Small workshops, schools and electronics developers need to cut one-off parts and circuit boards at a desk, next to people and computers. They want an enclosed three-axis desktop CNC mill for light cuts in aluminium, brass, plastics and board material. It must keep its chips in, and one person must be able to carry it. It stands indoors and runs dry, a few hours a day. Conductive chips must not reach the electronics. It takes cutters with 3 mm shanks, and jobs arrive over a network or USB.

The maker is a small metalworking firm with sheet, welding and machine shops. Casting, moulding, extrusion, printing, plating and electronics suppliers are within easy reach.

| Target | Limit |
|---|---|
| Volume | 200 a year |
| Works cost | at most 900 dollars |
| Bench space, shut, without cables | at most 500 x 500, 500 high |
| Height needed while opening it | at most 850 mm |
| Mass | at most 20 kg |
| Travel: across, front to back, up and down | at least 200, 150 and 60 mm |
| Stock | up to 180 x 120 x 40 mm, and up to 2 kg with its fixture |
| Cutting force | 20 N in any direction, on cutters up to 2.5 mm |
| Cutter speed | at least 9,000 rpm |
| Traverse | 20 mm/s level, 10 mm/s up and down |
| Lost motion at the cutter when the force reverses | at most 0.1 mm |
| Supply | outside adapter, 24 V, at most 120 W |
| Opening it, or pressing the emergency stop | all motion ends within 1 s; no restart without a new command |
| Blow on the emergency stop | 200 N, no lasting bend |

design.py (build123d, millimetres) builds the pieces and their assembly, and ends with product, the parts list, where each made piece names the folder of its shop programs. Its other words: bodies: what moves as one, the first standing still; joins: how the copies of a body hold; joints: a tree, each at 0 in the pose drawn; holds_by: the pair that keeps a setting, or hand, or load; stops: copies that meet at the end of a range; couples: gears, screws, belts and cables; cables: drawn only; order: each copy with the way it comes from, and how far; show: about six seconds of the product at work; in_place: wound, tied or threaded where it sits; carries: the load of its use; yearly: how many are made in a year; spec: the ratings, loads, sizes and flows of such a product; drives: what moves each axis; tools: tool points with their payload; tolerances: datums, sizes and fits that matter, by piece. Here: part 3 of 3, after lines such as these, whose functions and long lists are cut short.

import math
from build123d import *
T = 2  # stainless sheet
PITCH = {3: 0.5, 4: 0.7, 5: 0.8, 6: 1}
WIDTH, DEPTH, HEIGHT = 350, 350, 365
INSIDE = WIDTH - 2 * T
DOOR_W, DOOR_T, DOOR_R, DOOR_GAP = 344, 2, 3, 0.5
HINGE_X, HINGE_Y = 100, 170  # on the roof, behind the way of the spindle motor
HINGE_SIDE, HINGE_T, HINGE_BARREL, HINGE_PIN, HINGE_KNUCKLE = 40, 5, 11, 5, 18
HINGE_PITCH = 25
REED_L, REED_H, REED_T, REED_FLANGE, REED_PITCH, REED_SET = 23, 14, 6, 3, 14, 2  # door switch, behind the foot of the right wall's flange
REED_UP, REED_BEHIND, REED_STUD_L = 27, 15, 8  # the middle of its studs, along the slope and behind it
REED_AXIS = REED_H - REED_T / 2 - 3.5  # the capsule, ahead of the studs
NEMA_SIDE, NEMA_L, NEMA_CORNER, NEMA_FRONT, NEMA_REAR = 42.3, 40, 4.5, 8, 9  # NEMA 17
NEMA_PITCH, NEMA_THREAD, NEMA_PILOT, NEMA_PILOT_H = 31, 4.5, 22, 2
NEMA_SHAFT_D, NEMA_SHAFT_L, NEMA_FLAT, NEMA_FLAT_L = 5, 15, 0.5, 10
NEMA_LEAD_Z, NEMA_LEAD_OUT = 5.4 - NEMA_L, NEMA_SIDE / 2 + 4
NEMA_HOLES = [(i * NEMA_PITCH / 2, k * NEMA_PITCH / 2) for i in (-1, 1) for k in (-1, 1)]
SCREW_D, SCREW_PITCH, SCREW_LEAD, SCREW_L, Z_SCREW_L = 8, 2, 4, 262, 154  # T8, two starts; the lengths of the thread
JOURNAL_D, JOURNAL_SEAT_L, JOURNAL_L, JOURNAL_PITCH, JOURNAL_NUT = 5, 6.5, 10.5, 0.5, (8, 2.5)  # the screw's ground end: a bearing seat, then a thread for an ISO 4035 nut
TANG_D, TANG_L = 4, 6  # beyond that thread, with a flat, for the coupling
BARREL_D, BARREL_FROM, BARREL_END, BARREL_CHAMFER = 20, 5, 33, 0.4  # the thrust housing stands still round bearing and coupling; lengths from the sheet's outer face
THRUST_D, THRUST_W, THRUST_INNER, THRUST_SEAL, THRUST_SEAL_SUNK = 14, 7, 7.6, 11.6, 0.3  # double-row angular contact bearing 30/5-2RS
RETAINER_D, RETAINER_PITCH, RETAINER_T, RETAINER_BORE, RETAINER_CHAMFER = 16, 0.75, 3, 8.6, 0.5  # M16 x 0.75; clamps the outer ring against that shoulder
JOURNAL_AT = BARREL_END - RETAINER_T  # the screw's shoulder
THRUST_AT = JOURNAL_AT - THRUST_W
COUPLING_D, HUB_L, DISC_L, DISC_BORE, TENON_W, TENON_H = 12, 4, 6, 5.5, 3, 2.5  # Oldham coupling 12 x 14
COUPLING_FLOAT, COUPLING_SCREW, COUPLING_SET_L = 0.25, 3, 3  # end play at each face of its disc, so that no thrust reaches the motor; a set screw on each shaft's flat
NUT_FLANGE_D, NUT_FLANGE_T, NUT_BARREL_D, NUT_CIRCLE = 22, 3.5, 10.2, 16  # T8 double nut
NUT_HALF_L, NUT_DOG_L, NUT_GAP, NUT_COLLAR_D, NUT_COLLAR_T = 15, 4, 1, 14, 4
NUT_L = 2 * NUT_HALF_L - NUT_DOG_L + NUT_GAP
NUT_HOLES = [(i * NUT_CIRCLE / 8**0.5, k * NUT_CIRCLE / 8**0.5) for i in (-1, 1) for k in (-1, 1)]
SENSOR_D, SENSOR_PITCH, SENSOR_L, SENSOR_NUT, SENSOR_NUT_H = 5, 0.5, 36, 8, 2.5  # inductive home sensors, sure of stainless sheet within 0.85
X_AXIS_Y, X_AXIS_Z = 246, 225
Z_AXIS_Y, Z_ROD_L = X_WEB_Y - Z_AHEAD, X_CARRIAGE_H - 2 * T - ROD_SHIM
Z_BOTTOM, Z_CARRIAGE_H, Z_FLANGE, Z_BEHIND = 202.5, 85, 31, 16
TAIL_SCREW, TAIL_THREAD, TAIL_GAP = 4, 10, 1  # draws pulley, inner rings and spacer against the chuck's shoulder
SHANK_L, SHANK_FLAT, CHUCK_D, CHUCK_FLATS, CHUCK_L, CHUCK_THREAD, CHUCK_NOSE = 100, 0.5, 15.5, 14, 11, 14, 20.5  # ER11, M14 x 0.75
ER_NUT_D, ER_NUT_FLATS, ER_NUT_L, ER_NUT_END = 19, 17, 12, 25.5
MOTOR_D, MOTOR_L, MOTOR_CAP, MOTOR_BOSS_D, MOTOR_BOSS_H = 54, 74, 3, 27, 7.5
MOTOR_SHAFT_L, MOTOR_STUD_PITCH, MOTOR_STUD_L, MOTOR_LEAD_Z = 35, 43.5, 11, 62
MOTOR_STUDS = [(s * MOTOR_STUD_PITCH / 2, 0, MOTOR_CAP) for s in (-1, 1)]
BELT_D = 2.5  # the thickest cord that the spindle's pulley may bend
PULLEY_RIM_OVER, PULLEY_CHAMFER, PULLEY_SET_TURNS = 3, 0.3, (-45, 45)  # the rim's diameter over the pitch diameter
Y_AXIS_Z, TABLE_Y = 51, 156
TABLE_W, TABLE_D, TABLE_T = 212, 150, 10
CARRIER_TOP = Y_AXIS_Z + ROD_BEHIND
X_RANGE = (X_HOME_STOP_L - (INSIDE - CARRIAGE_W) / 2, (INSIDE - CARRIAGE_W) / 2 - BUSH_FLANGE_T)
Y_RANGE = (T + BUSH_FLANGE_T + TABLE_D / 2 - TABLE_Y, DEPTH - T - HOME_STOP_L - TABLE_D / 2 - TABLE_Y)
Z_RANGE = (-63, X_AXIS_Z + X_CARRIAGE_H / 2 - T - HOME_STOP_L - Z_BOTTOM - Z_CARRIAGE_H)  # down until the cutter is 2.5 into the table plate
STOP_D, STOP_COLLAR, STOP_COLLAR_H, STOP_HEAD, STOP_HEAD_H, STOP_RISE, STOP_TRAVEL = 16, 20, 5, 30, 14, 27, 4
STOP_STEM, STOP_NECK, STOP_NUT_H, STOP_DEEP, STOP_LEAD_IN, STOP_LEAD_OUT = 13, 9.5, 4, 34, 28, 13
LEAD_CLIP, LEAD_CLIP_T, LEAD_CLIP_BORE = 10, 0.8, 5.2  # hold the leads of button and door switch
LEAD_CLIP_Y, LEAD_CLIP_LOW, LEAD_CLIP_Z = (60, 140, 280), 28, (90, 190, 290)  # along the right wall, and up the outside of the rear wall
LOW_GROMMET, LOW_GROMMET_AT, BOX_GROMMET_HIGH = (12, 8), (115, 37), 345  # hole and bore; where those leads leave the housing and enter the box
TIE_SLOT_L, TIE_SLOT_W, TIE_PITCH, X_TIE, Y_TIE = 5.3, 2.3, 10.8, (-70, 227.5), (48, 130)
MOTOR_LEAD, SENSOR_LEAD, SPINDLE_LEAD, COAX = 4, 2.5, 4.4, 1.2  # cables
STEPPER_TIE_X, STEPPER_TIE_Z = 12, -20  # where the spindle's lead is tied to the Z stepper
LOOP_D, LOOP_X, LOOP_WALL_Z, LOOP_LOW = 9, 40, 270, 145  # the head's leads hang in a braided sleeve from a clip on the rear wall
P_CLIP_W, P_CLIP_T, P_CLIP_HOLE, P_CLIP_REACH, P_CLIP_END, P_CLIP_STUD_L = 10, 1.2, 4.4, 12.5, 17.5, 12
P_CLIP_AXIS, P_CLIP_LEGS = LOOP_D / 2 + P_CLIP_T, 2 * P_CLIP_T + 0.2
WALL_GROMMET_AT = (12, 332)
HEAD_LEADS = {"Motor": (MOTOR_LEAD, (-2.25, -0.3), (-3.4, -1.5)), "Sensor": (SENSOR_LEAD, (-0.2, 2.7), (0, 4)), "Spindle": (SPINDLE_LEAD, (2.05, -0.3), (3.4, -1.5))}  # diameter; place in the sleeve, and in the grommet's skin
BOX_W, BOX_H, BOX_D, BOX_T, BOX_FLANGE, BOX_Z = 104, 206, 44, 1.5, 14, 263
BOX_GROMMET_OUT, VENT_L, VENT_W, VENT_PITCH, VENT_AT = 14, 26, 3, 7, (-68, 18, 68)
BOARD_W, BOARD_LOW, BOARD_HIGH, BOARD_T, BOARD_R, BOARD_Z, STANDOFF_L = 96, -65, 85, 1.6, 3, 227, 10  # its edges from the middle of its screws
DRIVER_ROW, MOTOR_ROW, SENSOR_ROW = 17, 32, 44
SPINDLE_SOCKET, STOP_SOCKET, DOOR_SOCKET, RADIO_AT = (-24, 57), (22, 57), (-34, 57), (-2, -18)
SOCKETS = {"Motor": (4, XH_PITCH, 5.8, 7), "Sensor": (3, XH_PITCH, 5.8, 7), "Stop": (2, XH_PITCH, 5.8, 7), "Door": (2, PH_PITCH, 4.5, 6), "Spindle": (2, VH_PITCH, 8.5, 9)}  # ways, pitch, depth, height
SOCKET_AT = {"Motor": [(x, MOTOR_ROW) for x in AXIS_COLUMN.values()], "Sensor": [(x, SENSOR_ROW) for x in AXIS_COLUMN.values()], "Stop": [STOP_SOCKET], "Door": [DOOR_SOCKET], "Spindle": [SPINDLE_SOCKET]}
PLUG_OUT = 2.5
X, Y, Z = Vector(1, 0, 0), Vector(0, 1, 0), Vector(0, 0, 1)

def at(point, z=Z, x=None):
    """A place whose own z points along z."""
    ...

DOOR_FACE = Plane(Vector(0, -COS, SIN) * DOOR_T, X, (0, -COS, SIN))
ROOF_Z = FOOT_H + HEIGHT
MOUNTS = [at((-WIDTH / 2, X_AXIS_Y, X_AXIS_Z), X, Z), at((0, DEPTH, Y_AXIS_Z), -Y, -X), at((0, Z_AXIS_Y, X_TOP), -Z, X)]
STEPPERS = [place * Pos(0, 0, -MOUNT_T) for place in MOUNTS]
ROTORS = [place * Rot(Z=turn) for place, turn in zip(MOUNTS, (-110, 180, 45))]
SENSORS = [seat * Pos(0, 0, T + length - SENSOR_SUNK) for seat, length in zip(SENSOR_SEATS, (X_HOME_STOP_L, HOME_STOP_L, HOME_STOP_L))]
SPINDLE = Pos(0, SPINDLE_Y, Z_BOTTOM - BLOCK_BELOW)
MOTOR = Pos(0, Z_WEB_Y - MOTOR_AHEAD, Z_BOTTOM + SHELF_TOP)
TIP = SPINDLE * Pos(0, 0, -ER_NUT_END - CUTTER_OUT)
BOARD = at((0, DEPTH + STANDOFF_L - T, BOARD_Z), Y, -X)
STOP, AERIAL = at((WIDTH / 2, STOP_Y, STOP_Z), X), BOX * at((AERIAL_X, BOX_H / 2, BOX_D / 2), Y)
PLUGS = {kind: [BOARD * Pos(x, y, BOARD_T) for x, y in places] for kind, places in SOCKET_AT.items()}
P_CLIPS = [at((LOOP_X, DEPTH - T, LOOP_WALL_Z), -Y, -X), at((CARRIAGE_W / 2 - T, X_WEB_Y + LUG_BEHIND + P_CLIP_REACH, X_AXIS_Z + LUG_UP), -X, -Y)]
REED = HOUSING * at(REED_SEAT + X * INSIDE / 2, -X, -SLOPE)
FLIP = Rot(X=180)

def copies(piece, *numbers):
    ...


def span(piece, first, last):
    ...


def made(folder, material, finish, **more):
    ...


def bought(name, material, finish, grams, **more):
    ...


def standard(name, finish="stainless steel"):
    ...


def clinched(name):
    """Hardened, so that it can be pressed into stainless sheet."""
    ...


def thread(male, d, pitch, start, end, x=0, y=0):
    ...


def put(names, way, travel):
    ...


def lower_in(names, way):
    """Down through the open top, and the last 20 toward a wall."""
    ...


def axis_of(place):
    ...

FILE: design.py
def hinge(name, on, place, **more):
    return {"name": name, "type": "hinge", "on": on, "moves": name, "at": list(place.position), "axis": list(axis_of(place)), **more}


def lead(d, finish, *corners):
    """A cable through corners (body, x, y, z), each rounded to a little over three diameters, or to a radius given after z."""
    points = [Vector(c[1:4]) for c in corners]
    ways = [(b - a).normalized() for a, b in zip(points, points[1:])]
    through = [[corners[0][0], list(points[0]), list(ways[0])]]
    for (body, _, _, _, *radius), point, come, go in zip(corners[1:], points[1:], ways, ways[1:]):
        reach = (radius or [3.2 * d])[0] * math.tan(math.radians(come.get_angle(go)) / 2)
        through += [[body, list(point - come * reach), list(come)], [body, list(point + go * reach), list(go)]][reach < 0.1:]
    return {"d": d, "finish": finish, "through": through + [[corners[-1][0], list(points[-1]), list(ways[-1])]]}


H, XC, ZC = "housing", "X carriage", "Z carriage"
BOX_WAY, BOX_ENTRY = DEPTH + BOX_D - 5, DEPTH + BOX_GROMMET_OUT - 1  # the cables' ways
TIED_Y, CLIPPED = Z_AXIS_Y - (NEMA_SIDE + SPINDLE_LEAD) / 2, LEAD_CLIP_T + LEAD_CLIP_BORE / 2
LOOP_WALL, LOOP_HEAD = ((place * Pos(0, 0, P_CLIP_AXIS)).position for place in P_CLIPS)


def spot(body, place, z=0, y=0, x=0):
    return (body, *(place * Pos(x, y, z)).position)


def to_plug(kind, k, way=BOX_WAY, x=0):
    end = spot(H, PLUGS[kind][k], SOCKETS[kind][3] + PLUG_OUT, x=x)
    return [(H, end[1], way, end[3]), end]


def into_box(side, z, inside, way):
    return [(H, side * inside, BOX_ENTRY, z), (H, side * inside, way, z)]


def along_rear(z):
    """Round the rear left corner, through the tie, and up to the box's grommet."""
    return [(H, -WIDTH / 2 - 16, DEPTH + 3, z), (H, X_TIE[0] + 4, DEPTH + 3, z), (H, X_TIE[0] + 15, BOX_ENTRY, z)]


def up_rear(x, beside_box, low):
    """Up the rear wall, through the tie, and out past the box's flange."""
    return [(H, x, DEPTH + 3, low), (H, x, DEPTH + 3, Y_TIE[1] + 12 + (Y_TIE[0] - x) / 2), (H, beside_box, BOX_ENTRY, Y_TIE[1] + 32 + (Y_TIE[0] - x) / 2)]


def hanging_loop(aside, inward):
    """From the clip on the X carriage, down and up again to the clip on the rear wall: 290 long."""
    head, wall, low, radius = LOOP_HEAD + (aside, inward), LOOP_WALL + (aside, -inward), LOOP_LOW + inward, 3 * LOOP_D - inward
    return [(XC, *head + Z * P_CLIP_W), (XC, *head - Z * P_CLIP_W), (XC, head.X, head.Y, low, radius), (H, wall.X, wall.Y, low, radius), (H, *wall - Z * P_CLIP_W), (H, *wall + Z * P_CLIP_W)]


def head_to_box(kind, high, way):
    """Down from that height into the loop, and through the wall's grommet."""
    _, (aside, inward), in_skin = HEAD_LEADS[kind]
    loop, (x, z) = hanging_loop(aside, inward), (a + b for a, b in zip(WALL_GROMMET_AT, in_skin))
    return [(XC, *loop[0][1:3], high), *loop, (H, *loop[-1][1:3], LOOP_WALL_Z + 17 + aside - inward), (H, x, 320 - 3 * inward, z), (H, x, way, z)]


def wall_to_box(side, start):
    """One of two leads, side by side: back along the right wall, out through the low grommet, up the rear wall and into the box."""
    step, (x, z) = side * SENSOR_LEAD / 2, LOW_GROMMET_AT
    inside = [(H, INSIDE / 2 - CLIPPED, y, LEAD_CLIP_LOW + step) for y in (start, LEAD_CLIP_Y[-1] + 15)]
    outside = [(H, x + step, DEPTH + CLIPPED, high) for high in (LEAD_CLIP_Z[0] - 15, LEAD_CLIP_Z[-1] + 15)]
    return [*inside, (H, 140, 310 + step, 31 + step), (H, x + step, 328, z + step), (H, x + step, DEPTH + 14, z + step), *outside, (H, x + step, BOX_ENTRY, BOX_GROMMET_HIGH + 1.5 * step)]


STAINLESS, POM, ALUMINIUM = "stainless steel 304", "acetal (POM)", "aluminium 6061-T6"
STEPPER = "hybrid stepper motor NEMA 17, 40 long, D shaft 5 x 15, sheathed lead, 1.7 A, 0.42 N m"
THRUST_BEARING = "double-row angular contact ball bearing 30/5-2RS, 5 x 14 x 7, C 1.8 kN, C0 0.95 kN"
COUPLING = "flexible Oldham coupling 12 x 14, bores 5 and 4, acetal disc, 1 N m"
DOUBLE_NUT = "anti-backlash double nut for T8 lead screw, 4 mm lead, with 30 N spring"
SPINDLE_MOTOR = "enclosed brushed DC motor 54 x 74, 24 V 50 W, 7000 rpm, shaft 8 with two flats"
CHUCK = "ER11 collet chuck, straight shank 8 x 100 with two flats ground on and its tail tapped M4, 3 mm collet and nut"
HINGE = "cast stainless hinge 40 x 40, tapped M4 from the back"
FOOT = "rubber foot 35 x 20, screw hole M5, 30 kg"
SENSOR = "inductive proximity sensor M5 x 36, NPN NC, 10-30 V, 1.5 mm, with nut"
STOP_BUTTON = "emergency stop button 16 mm, 30 mm head, twist release, 1 NC, 1.5 A, potted contact housing with lead, IP65"
STUB_AERIAL = "2.4 GHz stub aerial with SMA bulkhead socket, nut and pigtail"
CONNECTOR = {"Motor": "JST XH 4-way, 3 A", "Sensor": "JST XH 3-way, 3 A", "Stop": "JST XH 2-way, 3 A", "Door": "JST PH 2-way, 2 A", "Spindle": "JST VH 2-way, 10 A"}
AXES = ("X", "Y", "Z")
LEAD_SCREWS = ("Lead screw-1", "Lead screw-2", "Z lead screw-1")
HOME_STOPS = ("X home stop-1", "Home stop-1", "Home stop-2")


def nut_parts(k):
    return copies("Fixed nut", k + 1) + copies("Sprung nut", k + 1) + copies("Nut spring", k + 1)


def stator_parts(k):
    return copies("Stepper caps", k + 1) + copies("Stepper stator", k + 1)


def thrust_bearing(k):
    return copies("Thrust bearing outer ring", k + 1) + copies("Thrust bearing inner ring", k + 1)


def coupling_parts(k):
    return copies("Coupling input hub", k + 1) + copies("Coupling disc", k + 1) + copies("Coupling output hub", k + 1)


def four(piece, k):
    return span(piece, 4 * k + 1, 4 * k + 4)


def two(piece, k):
    return span(piece, 2 * k + 1, 2 * k + 2)


def bush_steps(bush_name, clip_name, first, way):
    """Two bushes from each side, and their circlips from within; the bores are then reamed in line."""
    return [step for n, s in ((first, -1), (first + 2, 1)) for step in (put(span(bush_name, n, n + 1), way * s, 15), put(span(clip_name, n, n + 1), way * -s, 12))]


def bracket_steps(k, way, off):
    return [put(two("Bracket stud", k), -off, 12),
            {"group": f"{AXES[k]} nut", "steps": [put(f"Nut bracket-{k + 1}", Z, 10), put(nut_parts(k), way, 10), put(four("Nut screw", k), -way, 10)]},
            put(f"@{AXES[k]} nut", off, 50), put(two("Bracket nut", k), off, 15)]


def rod_steps(kind, k, way, side):
    """The located rod is screwed tight first; the other at each end in turn, with the slide run up to that end."""
    near, far = (copies(f"{kind} screw", 4 * k + n, 4 * k + n + 2) for n in (1, 2))
    return [put(near, -way, 20), put(two(f"{kind} shim", k), side, 20), put(far, way, 20)]


def clip_steps(n, way):
    return [put(f"Loop clip-{n}", way, 15), put(f"Clip washer-{n}", way, 15), put(f"Clip nut-{n}", way, 15)]


def drive_steps(k, way):
    """Screw, bearing and housing are built up aside and wound into the nut from outside; the motor's hub then slides into the coupling's disc.
    The four screws are nipped, and the slide is run home so that its nut lines the housing up. They are tightened with the slide at its far end,
    which leaves 238 and 194 for a straight driver on X and Y, and 94 for an angle head on Z."""
    n, side, length = k + 1, Plane(ROTORS[k]).y_dir, (SCREW_L, SCREW_L, Z_SCREW_L)[k]
    motor_set, tang_set = two("Coupling screw", k)
    return [{"group": f"{AXES[k]} drive", "steps": [
                put(LEAD_SCREWS[k], way, 10), put(thrust_bearing(k), -way, 20), put(f"Journal nut-{n}", -way, 15),
                put(f"Coupling output hub-{n}", -way, 10), put(tang_set, side, 10), put(f"Coupling disc-{n}", -way, 10),
                put(f"Thrust housing-{n}", -way, 30), put(f"Bearing retainer-{n}", way, length + 5)]},
            {"group": f"{AXES[k]} motor", "steps": [put(stator_parts(k) + [f"Stepper shaft-{n}"], -way, 10), put(f"Coupling input hub-{n}", way, 10), put(motor_set, side, 10)]},
            put(f"@{AXES[k]} drive", -way, length + BARREL_END), put(f"@{AXES[k]} motor", -way, 30), put(four("Stepper screw", k), way, 12)]


def sensor_steps(k, way):
    return [put([f"Home sensor-{k + 1}", f"Sensor nut-{k + 1}"], -way, 35), put(HOME_STOPS[k], way, 27)]


def pulley_screw_steps(k):
    return [put(f"Pulley screw-{2 * k + n + 1}", axis_of(Rot(Z=turn) * at((0, 0, 0), -Y)), 10) for n, turn in enumerate(PULLEY_SET_TURNS)]


def bearing(n):
    return [f"Bearing outer ring-{n}", f"Bearing inner ring-{n}"]


product = {
    "name": "Enclosed desktop CNC",
    "yearly": 200,
    "pieces": {
        "Base": made("base", STAINLESS, "stainless steel"),
        "Left wall": made("left_wall", STAINLESS, "stainless steel"),
        "Right wall": made("right_wall", STAINLESS, "stainless steel"),
        "Roof": made("roof", STAINLESS, "stainless steel"),
        "Door": made("door", "PC", "clear"),
        "Handle": made("handle", POM, "black plastic"),
        "Hinge packer": made("hinge_packer", STAINLESS, "stainless steel"),
        "X rod": made("x_rod", "hardened shaft steel", "chrome"),
        "Guide rod": made("guide_rod", "hardened shaft steel", "chrome"),
        "Z rod": made("z_rod", "hardened shaft steel", "chrome"),
        "X bush": made("x_bush", POM, "black plastic"),
        "Bush": made("bush", POM, "black plastic"),
        "Z bush": made("z_bush", POM, "black plastic"),
        "X carriage": made("x_carriage", STAINLESS, "stainless steel"),
        "Z carriage": made("z_carriage", STAINLESS, "stainless steel"),
        "Table carrier": made("table_carrier", STAINLESS, "stainless steel"),
        "Table plate": made("table_plate", POM, "black plastic"),
        "Nut bracket": made("nut_bracket", STAINLESS, "stainless steel"),
        "Thrust housing": made("thrust_housing", ALUMINIUM, "aluminium", threads=[thread(False, RETAINER_D, RETAINER_PITCH, BARREL_END, JOURNAL_AT)]),
        "Bearing retainer": made("bearing_retainer", "stainless steel 303", "stainless steel", threads=[thread(True, RETAINER_D, RETAINER_PITCH, 0, RETAINER_T)]),  # with medium threadlocker
        "Home stop": made("home_stop", POM, "light grey plastic"),
        "X home stop": made("x_home_stop", POM, "light grey plastic"),
        "Spindle block": made("spindle_block", ALUMINIUM, "aluminium"),
        "Bearing spacer": made("bearing_spacer", ALUMINIUM, "aluminium"),
        "Motor pulley": made("motor_pulley", ALUMINIUM, "aluminium"),
        "Spindle pulley": made("spindle_pulley", ALUMINIUM, "aluminium"),
        "Controller box": made("controller_box", STAINLESS, "stainless steel"),
        "Box lid": made("box_lid", STAINLESS, "stainless steel"),
        "Controller board": made("controller_board", "FR4", "green"),
        "Foot": bought(FOOT, "rubber", "black rubber", 18),
        "Foot washer": bought(FOOT, "zinc steel", "zinc steel", 1),
        **{name: bought(HINGE, STAINLESS, "stainless steel", grams, threads=[thread(False, 4, PITCH[4], 0, HINGE_T, side * HINGE_PITCH / 2, s * HINGE_PITCH / 2) for s in (-1, 1)])
           for name, side, grams in (("Fixed leaf", -1, 36), ("Moving leaf", 1, 33))},
        "Hinge pin": bought(HINGE, "stainless steel 303", "stainless steel", 6),
        "Stepper caps": bought(STEPPER, "die-cast aluminium", "black paint", 53, threads=[thread(False, 3, PITCH[3], 0, -NEMA_THREAD, x, y) for x, y in NEMA_HOLES]),
        "Stepper stator": bought(STEPPER, "laminated steel", "black paint", 223),
        "Stepper shaft": bought(STEPPER, "stainless steel 303", "ground steel", 3),
        **{name: bought(f"rolled lead screw T8 x {length + JOURNAL_L + TANG_L}, 4 mm lead, two starts, one end ground for a fixed bearing: seat 5 js5, M5 x 0.5, tang 4 with a flat", STAINLESS, "stainless steel", grams,
                        threads=[thread(True, SCREW_D, SCREW_PITCH, 0, length), thread(True, JOURNAL_D, JOURNAL_PITCH, -JOURNAL_SEAT_L, -JOURNAL_L)])
           for name, length, grams in (("Lead screw", SCREW_L, 84), ("Z lead screw", Z_SCREW_L, 50))},
        "Thrust bearing outer ring": bought(THRUST_BEARING, "bearing steel 100Cr6", "ground steel", 4.6),
        "Thrust bearing inner ring": bought(THRUST_BEARING, "bearing steel 100Cr6", "ground steel", 1.4),
        **{name: bought(COUPLING, "aluminium", "aluminium", grams, threads=[{"male": False, "d": COUPLING_SCREW, "pitch": PITCH[COUPLING_SCREW], "from": [0, COUPLING_D / 2, HUB_L / 2], "to": [0, bore / 2, HUB_L / 2]}])
           for name, bore, grams in (("Coupling input hub", NEMA_SHAFT_D, 1.1), ("Coupling output hub", TANG_D, 1.2))},
        "Coupling disc": bought(COUPLING, POM, "black plastic", 0.6),
        "Fixed nut": bought(DOUBLE_NUT, "brass", "brass", 13, threads=[thread(False, SCREW_D, SCREW_PITCH, 0, NUT_HALF_L - NUT_DOG_L)] + [thread(False, 3, PITCH[3], 0, NUT_FLANGE_T, x, y) for x, y in NUT_HOLES]),
        "Sprung nut": bought(DOUBLE_NUT, "brass", "brass", 8, threads=[thread(False, SCREW_D, SCREW_PITCH, NUT_HALF_L + NUT_GAP, NUT_L)]),
        "Nut spring": bought(DOUBLE_NUT, "spring steel", "bright steel", 1.7),
        "Home sensor": bought(SENSOR, STAINLESS, "stainless steel", 6, threads=[thread(True, SENSOR_D, SENSOR_PITCH, 0, -SENSOR_L)]),
        "Sensor nut": bought(SENSOR, "brass, nickel-plated", "nickel", 0.7, threads=[thread(False, SENSOR_D, SENSOR_PITCH, 0, SENSOR_NUT_H)]),
        "Chuck": bought(CHUCK, "hardened alloy steel", "ground steel", 56, threads=[thread(True, CHUCK_THREAD, 0.75, -CHUCK_L, -CHUCK_NOSE), thread(False, TAIL_SCREW, PITCH[TAIL_SCREW], SHANK_L, SHANK_L - TAIL_THREAD)]),
        "Collet": bought(CHUCK, "spring steel", "ground steel", 8),
        "Collet nut": bought(CHUCK, "hardened alloy steel", "blackened steel", 12, threads=[thread(False, CHUCK_THREAD, 0.75, ER_NUT_L - ER_NUT_END, 3 - ER_NUT_END)]),
        "Cutter": bought("carbide stub end mill 2.5 mm, two flutes, 3 mm shank, shortened to 24", "tungsten carbide", "ground steel", 2.2),
        "Motor can": bought(SPINDLE_MOTOR, "steel", "#3a3a3a paint", 480, threads=[thread(True, 4, PITCH[4], 0, -MOTOR_STUD_L, x) for x, _, _ in MOTOR_STUDS]),
        "Motor caps": bought(SPINDLE_MOTOR, "die-cast aluminium", "aluminium", 58),
        "Motor shaft": bought(SPINDLE_MOTOR, "steel", "ground steel", 14),
        "Belt": bought(f"round drive belt {BELT_D} mm, endless, 143 long", "polyurethane rubber", "grey rubber", 0.85),
        "Bearing outer ring": standard("BEARING 608", "ground steel"),
        "Bearing inner ring": standard("BEARING 608", "ground steel"),
        "Wave washer": bought("wave spring washer for bearing 608, 21.6 x 17.8 x 0.3, 30 N", "spring steel", "bright steel", 0.28, flexible=True),
        "X circlip": bought("shaft circlip DIN 471 24 x 1.2, groove 22.9 x 1.3", "spring steel", "blackened steel", 1.8, flexible=True),
        "Circlip": bought("shaft circlip DIN 471 20 x 1.2, groove 19 x 1.3", "spring steel", "blackened steel", 1.3, flexible=True),
        "Z circlip": bought("shaft circlip DIN 471 16 x 1, groove 15.2 x 1.1", "spring steel", "blackened steel", 0.8, flexible=True),
        "Bore circlip": bought("bore circlip DIN 472 22 x 1, groove 23 x 1.1", "spring steel", "blackened steel", 1, flexible=True),
        "Stepper driver": bought("stepper driver module DRV8825 with heat sink, 45 V, 2.2 A peak", "FR4 and tinned brass", "purple plastic", 3.5),
        **{f"{kind} socket": bought(f"board socket {name}", "tinned brass in PA66", "white plastic", 0.6) for kind, name in CONNECTOR.items()},
        **{f"{kind} plug": bought(f"keyed crimp plug {name}", "PA66", "white plastic", 0.5) for kind, name in CONNECTOR.items()},
        "Stop body": bought(STOP_BUTTON, "pa6", "yellow plastic", 5, threads=[thread(True, STOP_D, 1, -STOP_NECK, -0.5)]),
        "Stop head": bought(STOP_BUTTON, "pa6", "red plastic", 6),
        "Stop nut": bought(STOP_BUTTON, "pa6", "grey plastic", 1.5, threads=[thread(False, STOP_D, 1, -T - STOP_NUT_H, -T)]),
        "Stop contacts": bought(STOP_BUTTON, "pa6", "grey plastic", 10),
        "Aerial": bought(STUB_AERIAL, "brass in TPU", "black plastic", 8, threads=[thread(True, 6.35, 0.7, 0, -8)]),
        "Aerial nut": bought(STUB_AERIAL, "brass", "brass", 0.4, threads=[thread(False, 6.35, 0.7, 0, 2)]),
        "Box grommet": bought("rubber grommet for a 16 mm hole, 16 x 12, 1.5 mm panel", "rubber", "black rubber", 1.3, flexible=True),
        "Wall grommet": bought("rubber grommet, blind, for a 20 mm hole, 20 x 15, 2 mm panel", "rubber", "black rubber", 2.2, flexible=True),
        "Low grommet": bought("rubber grommet for a 12 mm hole, 12 x 8, 2 mm panel", "rubber", "black rubber", 1, flexible=True),
        "Loop clip": bought("nylon P-clip 9 mm, 10 wide, M4", "pa6", "black plastic", 0.8, flexible=True),
        "Rod shim": bought("shim ring 6 x 12 x 0.5, steel, DIN 988", "steel strip, cold rolled", "steel", 0.33),
        "Z rod shim": bought("shim ring 5 x 10 x 0.5, steel, DIN 988", "steel strip, cold rolled", "steel", 0.23),
        "Cable tie": bought("cable tie 3.6 x 140, nylon, 180 N", "pa66", "white plastic", 0.4, flexible=True),
        "Stepper tie": bought("cable tie 3.6 x 200, nylon, 180 N", "pa66", "white plastic", 0.9, flexible=True),
        "Lead clip": bought("self-adhesive cable clip 10 x 10, for a 5 mm bundle", "pa66", "grey plastic", 0.2),
        "Door switch": bought("reed sensor 23 x 14 x 6, flange mount, 1 NO, 0.5 A, with sheathed lead", "pa6", "grey plastic", 3),
        "Door magnet": standard("MAGNET 6x2", "nickel"),
        "Door bumper": standard("FOOT 20x13", "black rubber"),
        "Switch stud": clinched("STUD M3x8"),
        "Switch nut": standard("ISO4032 M3"),
        "Roof screw": standard("ISO7380 M4x6"),
        "Panel nut": clinched("CLINCH M4"),
        "Foot screw": standard("ISO4762 M5x10"),
        "Clinch nut": clinched("CLINCH M5"),
        "Handle screw": standard("ISO7380 M4x12", "blackened steel"),
        "Hinge screw": standard("ISO7380 M4x8"),  # with a nylon patch, since threadlocker crazes the door
        "Door washer": standard("ISO7089 M4"),
        "Box screw": standard("ISO7380 M4x6"),
        "Lid nut": clinched("CLINCH M3"),
        "Lid screw": standard("ISO7380 M3x6"),
        "Standoff": clinched("STANDOFF M3x10"),
        "Board screw": standard("ISO7380 M3x6"),
        "Journal nut": standard("ISO4035 M5x0.5"),  # clamps the inner ring against the screw's shoulder; with medium threadlocker
        # The drives shake or turn what follows: the nuts have a nylon insert, and the screws go in with medium threadlocker
        "Rod screw": standard("ISO7380 M6x12"),
        "Z rod screw": standard("ISO7380 M5x12"),
        "Table screw": standard("ISO7380 M5x10", "blackened steel"),
        "Stepper screw": standard("ISO7380 M3x10"),
        "Coupling screw": standard("ISO4026 M3x3"),
        "Nut screw": standard("ISO7380 M3x6"),
        "Bracket stud": clinched("STUD M4x10"),
        "Bracket nut": standard("ISO10511 M4"),
        "Block screw": standard("ISO4762 M4x35", "blackened steel"),
        "Block dowel": standard("ISO2338 3x6"),
        "Motor nut": standard("ISO10511 M4"),
        "Pulley screw": standard("ISO4026 M3x6"),
        "Tail screw": standard("ISO7380 M4x12"),
        "Clip stud": clinched("STUD M4x12"),
        "Clip washer": standard("ISO7089 M4"),
        "Clip nut": standard("ISO10511 M4"),
    },
    "bodies": {
        H: ["Base-1"],
        XC: ["X carriage-1", *four("X bush", 0), *four("X circlip", 0), *two("Z rod", 0), *four("Z rod screw", 0), *two("Z rod shim", 0), *stator_parts(2), *four("Stepper screw", 2), "Nut bracket-1", *two("Bracket stud", 0),
             *two("Bracket nut", 0), *nut_parts(0), *four("Nut screw", 0), "Home sensor-3", "Sensor nut-3", HOME_STOPS[2], "Loop clip-2", "Clip stud-2", "Clip washer-2", "Clip nut-2", "Stepper tie-1",
             "Thrust housing-3", "Thrust bearing outer ring-3", "Bearing retainer-3"],
        ZC: ["Z carriage-1", *four("Z bush", 0), *four("Z circlip", 0), *nut_parts(2), *four("Nut screw", 2), "Spindle block-1", *four("Block screw", 0), *two("Block dowel", 0),
             *span("Bearing outer ring", 1, 3), *two("Bore circlip", 0), "Wave washer-1", "Motor can-1", "Motor caps-1", *two("Motor nut", 0), "Belt-1"],
        "table": ["Table carrier-1", "Table plate-1", *four("Table screw", 0), *four("Clinch nut", 1), *four("Bush", 0), *four("Circlip", 0), "Nut bracket-2", *two("Bracket stud", 1),
                  *two("Bracket nut", 1), *nut_parts(1), *four("Nut screw", 1)],
        **{f"{name} screw": [f"Stepper shaft-{k + 1}", *coupling_parts(k), *two("Coupling screw", k), f"Journal nut-{k + 1}", f"Thrust bearing inner ring-{k + 1}", LEAD_SCREWS[k]] for k, name in enumerate(AXES)},
        "spindle": ["Chuck-1", "Collet-1", "Collet nut-1", "Cutter-1", *span("Bearing inner ring", 1, 3), "Bearing spacer-1", "Spindle pulley-1", "Tail screw-1", *two("Pulley screw", 1)],
        "spindle motor": ["Motor shaft-1", "Motor pulley-1", *two("Pulley screw", 0)],
        "door": ["Door-1", "Handle-1", *two("Handle screw", 0), *two("Moving leaf", 0), *four("Hinge screw", 0), *four("Door washer", 0), "Door magnet-1"],
        "stop button": ["Stop head-1"],
    },
    "joins": [
        ["Left wall-1", "Base-1", "weld"], ["Right wall-1", "Base-1", "weld"],  # TIG, from outside, the whole length of each seam
        *[[name, "Base-1", "press"] for name in four("Clinch nut", 0) + four("Standoff", 0) + span("Panel nut", 7, 10) + ["Clip stud-1"]],
        *[[name, "Left wall-1", "press"] for name in span("Panel nut", 1, 3)],
        *[[name, "Right wall-1", "press"] for name in span("Panel nut", 4, 6) + two("Switch stud", 0)],
        *[[name, "Controller box-1", "press"] for name in four("Lid nut", 0)],
        *[[name, "Roof-1", "glue"] for name in two("Door bumper", 0)],  # acrylic adhesive film
        ["Door magnet-1", "Door-1", "glue"],  # clear epoxy
        *[[name, "Right wall-1", "glue"] for name in span("Lead clip", 1, 3)], *[[name, "Base-1", "glue"] for name in span("Lead clip", 4, 6)], ["Stepper tie-1", "Stepper stator-3", "tie"],
        *[[name, "Table carrier-1", "press"] for name in four("Clinch nut", 1) + two("Bracket stud", 1) + four("Bush", 0)],
        *[[name, "X carriage-1", "press"] for name in two("Bracket stud", 0) + four("X bush", 0) + ["Clip stud-2"]],
        *[[name, "Z carriage-1", "press"] for name in four("Z bush", 0) + two("Block dowel", 0)],
        *[[name, "Spindle block-1", "press"] for name in two("Bearing outer ring", 0)],
        *[[name, "Chuck-1", "press"] for name in span("Bearing inner ring", 1, 3)],  # a push fit on the h6 shank, with retaining compound
        ["Cutter-1", "Collet-1", "clamp"],  # the nut draws the slit collet into its taper
        *[[name, "Controller board-1", "solder"] for name in span("Stepper driver", 1, 3)],
        *[[f"{kind} socket-{n + 1}", "Controller board-1", "solder"] for kind in SOCKET_AT for n in range(len(SOCKET_AT[kind]))],
        *[[f"{kind} plug-{n + 1}", f"{kind} socket-{n + 1}", "press"] for kind in SOCKET_AT for n in range(len(SOCKET_AT[kind]))],  # held by their contacts and a detent
    ],

    "joints": [
        {"name": "X", "type": "slide", "on": H, "moves": XC, "at": [0, X_AXIS_Y, X_AXIS_Z], "axis": list(X), "range": X_RANGE},
        {"name": "Y", "type": "slide", "on": H, "moves": "table", "at": [0, TABLE_Y, Y_AXIS_Z], "axis": list(Y), "range": Y_RANGE},
        {"name": "Z", "type": "slide", "on": XC, "moves": ZC, "at": [0, Z_AXIS_Y, Z_BOTTOM + Z_CARRIAGE_H / 2], "axis": list(Z), "range": Z_RANGE},
        hinge("spindle", ZC, SPINDLE * FLIP),
        hinge("spindle motor", ZC, MOTOR * FLIP),
        *[hinge(f"{name} screw", on, place) for name, on, place in zip(AXES, (H, H, XC), MOUNTS)],
        hinge("door", H, at((0, HINGE_Y, ROOF_Z + DOOR_T + HINGE_BARREL / 2), -X), range=[0, 180], holds_by="hand"),
        {"name": "stop button", "type": "slide", "on": H, "moves": "stop button", "at": list(STOP.position), "axis": list(-X), "range": [0, STOP_TRAVEL], "holds_by": ["Stop head-1", "Stop body-1"]},
    ],
    "stops": [
        {"joint": "door", "at": 0, "between": ["Door-1", "Left wall-1"]}, {"joint": "door", "at": 180, "between": ["Door-1", "Door bumper-1"]},
        {"joint": "X", "at": X_RANGE[0], "between": ["X carriage-1", HOME_STOPS[0]]}, {"joint": "X", "at": X_RANGE[1], "between": ["X bush-3", "Right wall-1"]},
        {"joint": "Y", "at": Y_RANGE[1], "between": ["Table carrier-1", HOME_STOPS[1]]}, {"joint": "Y", "at": Y_RANGE[0], "between": ["Bush-1", "Base-1"]},
        {"joint": "Z", "at": Z_RANGE[1], "between": ["Z carriage-1", HOME_STOPS[2]]},
    ],
    "couples": [
        *[{"follows": f"{name} screw", "drive": name, "ratio": way * 360 / SCREW_LEAD, "between": [LEAD_SCREWS[k], f"{half} nut-{k + 1}"], "starts": 2}
          for k, (name, way) in enumerate(zip(AXES, (-1, 1, 1))) for half in ("Fixed", "Sprung")],
        {"follows": "spindle motor", "drive": "spindle", "between": ["Motor pulley-1", "Spindle pulley-1"], "belt": "Belt-1"},
    ],
    # Slides: at 1.2 A a stepper holds 0.3 N m; half of that, less the preload's drag, gives 80 N on a 4 mm lead at 40 %.
    # Without current, the preload's drag holds Z with twice the torque of its weight, and the motor's detent adds as much again.
    # Spindle: 40 W at 10,500 rpm takes 2.4 A, and belt and bearings take a tenth; the controller's limit of 2.5 A gives the peak. The 20 N cut on the 2.5 mm cutter asks 0.025 N m.
    "drives": [
        *[{"joint": name, "by": [f"Stepper stator-{k + 1}", f"Stepper shaft-{k + 1}"], "rated": 80, "peak": 160, "speed": speed} for k, (name, speed) in enumerate(zip(AXES, (25, 25, 12)))],
        {"joint": "spindle", "by": ["Motor can-1", "Motor shaft-1"], "rated": 0.033, "peak": 0.034, "speed": 10500 * 6},
    ],
    "tools": [{"on": "Cutter-1", "at": list(TIP.position), "payload_kg": 2},  # it carries nothing: this is the cutting force of 20 N
              {"on": "Table plate-1", "at": [0, TABLE_Y, CARRIER_TOP + TABLE_T], "payload_kg": 2}],
    "carries": [{"on": ["Table plate-1"], "newtons": 40}],
    # Rails, all from the outside adapter (24 V, 5 A) at the board's barrel socket, behind Q4, which blocks a reversed supply, and a 5 A fuse:
    #   AUX   0.1 A  24 V behind the 0.5 A resettable fuse F2: three home sensors, and the chain of stop button, door switch and the coils of K1 and K2
    #   VM    4.2 A  24 V behind relay K1: three stepper drivers (1.2 A a phase, 40 W in all), and through relay K2 the spindle (2.5 A)
    #   +5V   0.6 A  step-down converter U1: gate driver and U2;   +3V3  0.5 A  U2: ESP32-S3, W5500, latch, driver inputs
    # X, Y, Z stepper   drivers A1, A2, A3   sockets J4, J5, J6   4 x 0.25 mm2
    # X, Y, Z sensor    IO1, IO2, IO42       sockets J7, J8, J9   3 x 0.14 mm2
    # spindle motor     K2, Q1, diode D2     socket J10           2 x 0.5 mm2
    # stop button       coils of K1 and K2   socket J11           2 x 0.14 mm2
    # door switch       in series with it    socket J12           2 x 0.14 mm2
    # aerial            U3's own U.FL socket                      coaxial pigtail
    # Stop button, open door or a broken lead: K1 and K2 drop, U8 disables the drivers and the chopper, and K2 brakes the spindle on 2.2 ohm in half a second.
    # Latch U7 then waits for a new start, and takes it only if K1 has really opened. VM is charged through 120 ohm before K1 closes; the stop button cuts that too.
    # The loop is open: there are no encoders, holding brakes or fans.
    "cables": [
        lead(MOTOR_LEAD, "grey rubber", spot(H, STEPPERS[0], NEMA_LEAD_Z, -NEMA_LEAD_OUT), spot(H, STEPPERS[0], NEMA_LEAD_Z, -50), *along_rear(X_TIE[1] + 2), *into_box(-1, X_TIE[1] + 2, 36, BOX_WAY + 1), *to_plug("Motor", 0, BOX_WAY + 1)),
        lead(SENSOR_LEAD, "black rubber", spot(H, SENSORS[0], -SENSOR_L), spot(H, SENSORS[0], -SENSOR_L - 12), (H, -195, 310, X_TIE[1] - 2), *along_rear(X_TIE[1] - 2), *into_box(-1, X_TIE[1] - 2, 43, BOX_WAY - 5),
             (H, -43, BOX_WAY - 5, BOARD_Z + SENSOR_ROW - 10), *to_plug("Sensor", 0, BOX_WAY - 5)),
        lead(MOTOR_LEAD, "grey rubber", spot(H, STEPPERS[1], NEMA_LEAD_Z, -NEMA_LEAD_OUT), spot(H, STEPPERS[1], NEMA_LEAD_Z, -40), *up_rear(Y_TIE[0] - 2, 72, 102), (H, 72, BOX_ENTRY, X_TIE[1] - 2),
             *into_box(1, X_TIE[1] - 2, 36, BOX_WAY + 1), *to_plug("Motor", 1, BOX_WAY + 1)),
        lead(SENSOR_LEAD, "black rubber", spot(H, SENSORS[1], -SENSOR_L), spot(H, SENSORS[1], -SENSOR_L - 15), *up_rear(Y_TIE[0] + 2, 76, 90), (H, 76, BOX_ENTRY, X_TIE[1] + 2), *into_box(1, X_TIE[1] + 2, 43, BOX_WAY - 5),
             (H, 43, BOX_WAY - 5, BOARD_Z + SENSOR_ROW - 10), *to_plug("Sensor", 1, BOX_WAY - 5)),
        lead(MOTOR_LEAD, "grey rubber", spot(XC, STEPPERS[2], NEMA_LEAD_Z, -NEMA_LEAD_OUT), spot(XC, STEPPERS[2], NEMA_LEAD_Z, -62), *head_to_box("Motor", 305, BOX_WAY + 1), *to_plug("Motor", 2, BOX_WAY + 1)),
        lead(SENSOR_LEAD, "black rubber", spot(XC, SENSORS[2], -SENSOR_L), spot(XC, SENSORS[2], -SENSOR_L - 12), (XC, 38, 270, 345), (XC, 42, 297, 325), *head_to_box("Sensor", 290, BOX_WAY - 7),
             (H, -6, BOX_WAY - 7, WALL_GROMMET_AT[1] + 4), *to_plug("Sensor", 2, BOX_WAY - 7)),
        lead(SPINDLE_LEAD, "black rubber", spot(ZC, MOTOR, MOTOR_LEAD_Z, MOTOR_D / 2 + 2), (ZC, 0, 181, 352), (ZC, -22, 178, 330), (ZC, -20, 178, 303),
             (XC, STEPPER_TIE_X, TIED_Y, 303), (XC, STEPPER_TIE_X, TIED_Y, 352), (XC, STEPPER_TIE_X, TIED_Y - 1.5, 376), *head_to_box("Spindle", 376, BOX_WAY - 2), *to_plug("Spindle", 0, BOX_WAY - 2)),
        lead(LOOP_D, "grey rubber", *hanging_loop(0, 0)),  # braided sleeve over those three
        lead(SENSOR_LEAD, "grey rubber", spot(H, REED, CLIPPED, REED_AXIS, REED_L / 2), spot(H, REED, CLIPPED, REED_AXIS, REED_UP + 8), *wall_to_box(-1, 12),
             (H, -DOOR_SOCKET[0], BOX_ENTRY, BOX_GROMMET_HIGH - 2), (H, -DOOR_SOCKET[0], BOX_WAY - 5, 325), *to_plug("Door", 0, BOX_WAY - 5)),
        lead(SENSOR_LEAD, "grey rubber", spot(H, STOP, -STOP_LEAD_IN, x=STOP_LEAD_OUT), spot(H, STOP, -STOP_LEAD_IN, x=2 * STOP_LEAD_OUT), *wall_to_box(1, 245),
             (H, -STOP_SOCKET[0], BOX_ENTRY, BOX_GROMMET_HIGH + 2), (H, -STOP_SOCKET[0], BOX_WAY - 2, 325), *to_plug("Stop", 0, BOX_WAY - 2)),
        lead(COAX, "grey rubber", spot(H, AERIAL, -8), spot(H, AERIAL, -50), (H, -14, BOX_WAY - 12, 296), (H, -14, BOX_WAY - 12, 225), spot(H, BOARD, 12, RADIO_AT[1] + 7, RADIO_AT[0] + 6), spot(H, BOARD, BOARD_T + 2, RADIO_AT[1] + 7, RADIO_AT[0] + 6)),
    ],
    "order": [
        put("Base-1", Z, 10), put(four("Clinch nut", 0), Z, 10), put(four("Standoff", 0) + span("Panel nut", 7, 10), -Y, 15), put("Clip stud-1", Y, 15),
        {"group": "left wall", "steps": [put("Left wall-1", -X, 10), put(span("Panel nut", 1, 3), X, 10)]},
        {"group": "right wall", "steps": [put("Right wall-1", X, 10), put(span("Panel nut", 4, 6), -X, 10), put(two("Switch stud", 0), X, 10)]},
        put("@left wall", -X, 20), put("@right wall", X, 20),
        *[put([f"Foot-{n}", f"Foot washer-{n}"], -Z, 10) for n in (1, 2, 3, 4)], put(four("Foot screw", 0), -Z, 25),
        put("Wall grommet-1", -Y, 10), put("Low grommet-1", Y, 10), *clip_steps(1, -Y), *sensor_steps(0, X), *sensor_steps(1, -Y),
        put(["Stop body-1", "Stop head-1"], X, 15), put("Stop nut-1", -X, 10), put("Stop contacts-1", -X, 10),
        lower_in(["Door switch-1"], -X), put(two("Switch nut", 0), -X, 10), lower_in(span("Lead clip", 1, 3), -X), put(span("Lead clip", 4, 6), Y, 10),
        {"group": "table", "steps": [
            put("Table carrier-1", Z, 10), put(four("Clinch nut", 1), -Z, 10), *bush_steps("Bush", "Circlip", 1, Y), *bracket_steps(1, -Y, -Z),
            put(two("Guide rod", 0), -Y, 360)]},
        put("@table", Z, HEIGHT), *rod_steps("Rod", 1, Y, Z), *drive_steps(1, -Y),
        put("Table plate-1", Z, 20), put(four("Table screw", 0), Z, 20),
        {"group": "head", "steps": [
            put("X carriage-1", Z, 10), put("Clip stud-2", X, 15), *bush_steps("X bush", "X circlip", 1, X), *bracket_steps(0, -X, Y), *clip_steps(2, -X),
            *sensor_steps(2, -Z),
            {"group": "slide", "steps": [
                put("Z carriage-1", Z, 10), put(two("Block dowel", 0), -Y, 10), *bush_steps("Z bush", "Z circlip", 1, Z),
                {"group": "spindle", "steps": [
                    put("Spindle block-1", Z, 10), put("Bore circlip-1", -Z, 20), put("Bore circlip-2", Z, 15),
                    put(bearing(2), -Z, 20), put(bearing(1), -Z, 15), put(["Chuck-1", "Collet-1", "Collet nut-1"], -Z, 110),
                    put("Bearing spacer-1", Z, 100), put("Wave washer-1", Z, 30), put(bearing(3), Z, 30), put("Spindle pulley-1", Z, 20), put("Tail screw-1", Z, 15), *pulley_screw_steps(1)]},
                put("@spindle", -Y, 10), put(four("Block screw", 0), Y, 40), put(nut_parts(2), Y, 35), put(four("Nut screw", 2), -Z, 10),
                put(["Motor can-1", "Motor caps-1", "Motor shaft-1"], Z, 40), put(two("Motor nut", 0), -Z, 15), put("Motor pulley-1", -Z, 25), *pulley_screw_steps(0),
                {"put": ["Belt-1"], "in_place": "wound"},  # endless: it is stretched over the pulleys
                put(two("Z rod", 0), -Z, 130)]},
            put("@slide", -Y, 50), *rod_steps("Z rod", 0, -Z, -Y),
            *drive_steps(2, -Z), put(two("X rod", 0), X, 240)]},
        put("@head", Z, 270), *rod_steps("Rod", 0, X, -Y), *drive_steps(0, X),
        {"group": "board", "steps": [put("Controller board-1", Y, 10), put(span("Stepper driver", 1, 3) + [f"{kind} socket-{n + 1}" for kind in SOCKET_AT for n in range(len(SOCKET_AT[kind]))], Y, 10)]},
        put("@board", Y, 20), put(four("Board screw", 0), Y, 10),
        {"group": "box", "steps": [
            put("Controller box-1", Y, 10), put(four("Lid nut", 0), -Y, 10), put("Box grommet-1", -X, 10), put(copies("Box grommet", 2, 3), X, 10), put("Aerial-1", Z, 15), put("Aerial nut-1", -Z, 10)]},
        put("@box", Y, 50), put(four("Box screw", 0), Y, 10),
        put([f"{kind} plug-{n + 1}" for kind in SOCKET_AT for n in range(len(SOCKET_AT[kind]))], Y, 40),
        {"put": two("Cable tie", 0) + ["Stepper tie-1"], "in_place": "tied"}, put("Box lid-1", Y, 10), put(four("Lid screw", 0), Y, 10),
        {"group": "roof", "steps": [
            put("Roof-1", Z, 10), put(two("Door bumper", 0), Z, 10), put(two("Hinge packer", 0), Z, 10),
            {"group": "door", "steps": [
                put("Door-1", Z, 10), put("Handle-1", DOOR_FACE.z_dir, 10), put(two("Handle screw", 0), -DOOR_FACE.z_dir, 15), put("Door magnet-1", DOOR_FACE.z_dir, 10),
                *[put([f"Fixed leaf-{n}", f"Moving leaf-{n}", f"Hinge pin-{n}"], Z, 10) for n in (1, 2)], put(four("Door washer", 0), -Z, 10), put(four("Hinge screw", 0), -Z, 15)]},
            put("@door", Z, 20), put(four("Hinge screw", 1), -Z, 15)]},
        put("Cutter-1", -Z, 25), put("@roof", Z, HEIGHT), put(span("Roof screw", 1, 3), -X, 10), put(span("Roof screw", 4, 6), X, 10),
    ],
    "show": [
        {"move": {"Y": -75, "Z": 8}, "seconds": 0.6},
        {"move": {"door": 180}, "seconds": 0.8},
        {"move": {"door": 0}, "seconds": 0.8},
        {"move": {"X": -85, "Y": 60, "Z": -50}, "seconds": 1},
        {"move": {"Z": -59, "spindle": 540}, "seconds": 0.4},
        {"move": {"X": 85, "spindle": 1800}, "seconds": 0.9},
        {"move": {"Y": -40, "spindle": 2700}, "seconds": 0.6},
        {"move": {"X": 0, "Y": 0, "Z": 0, "spindle": 3240}, "seconds": 0.7},
    ],
    "tolerances": {"Thrust housing": {"general": "ISO 2768-mK", "features": [{"at": [0, THRUST_D / 2, THRUST_AT + THRUST_W / 2], "size": "H7"}]}},
    "spec": {
        "grams": 18100,
        "volts": 24, "watts": 120,
        "loads": [{"on": "Cutter-1", "newtons": 20, "way": list(way), "at": list(TIP.position)} for way in (X, Y, Z)]
        + [{"on": "Stop body-1", "newtons": 200, "way": list(-X), "at": list((STOP * Pos(0, 0, STOP_COLLAR_H)).position)}],  # a blow of the hand
    },
}
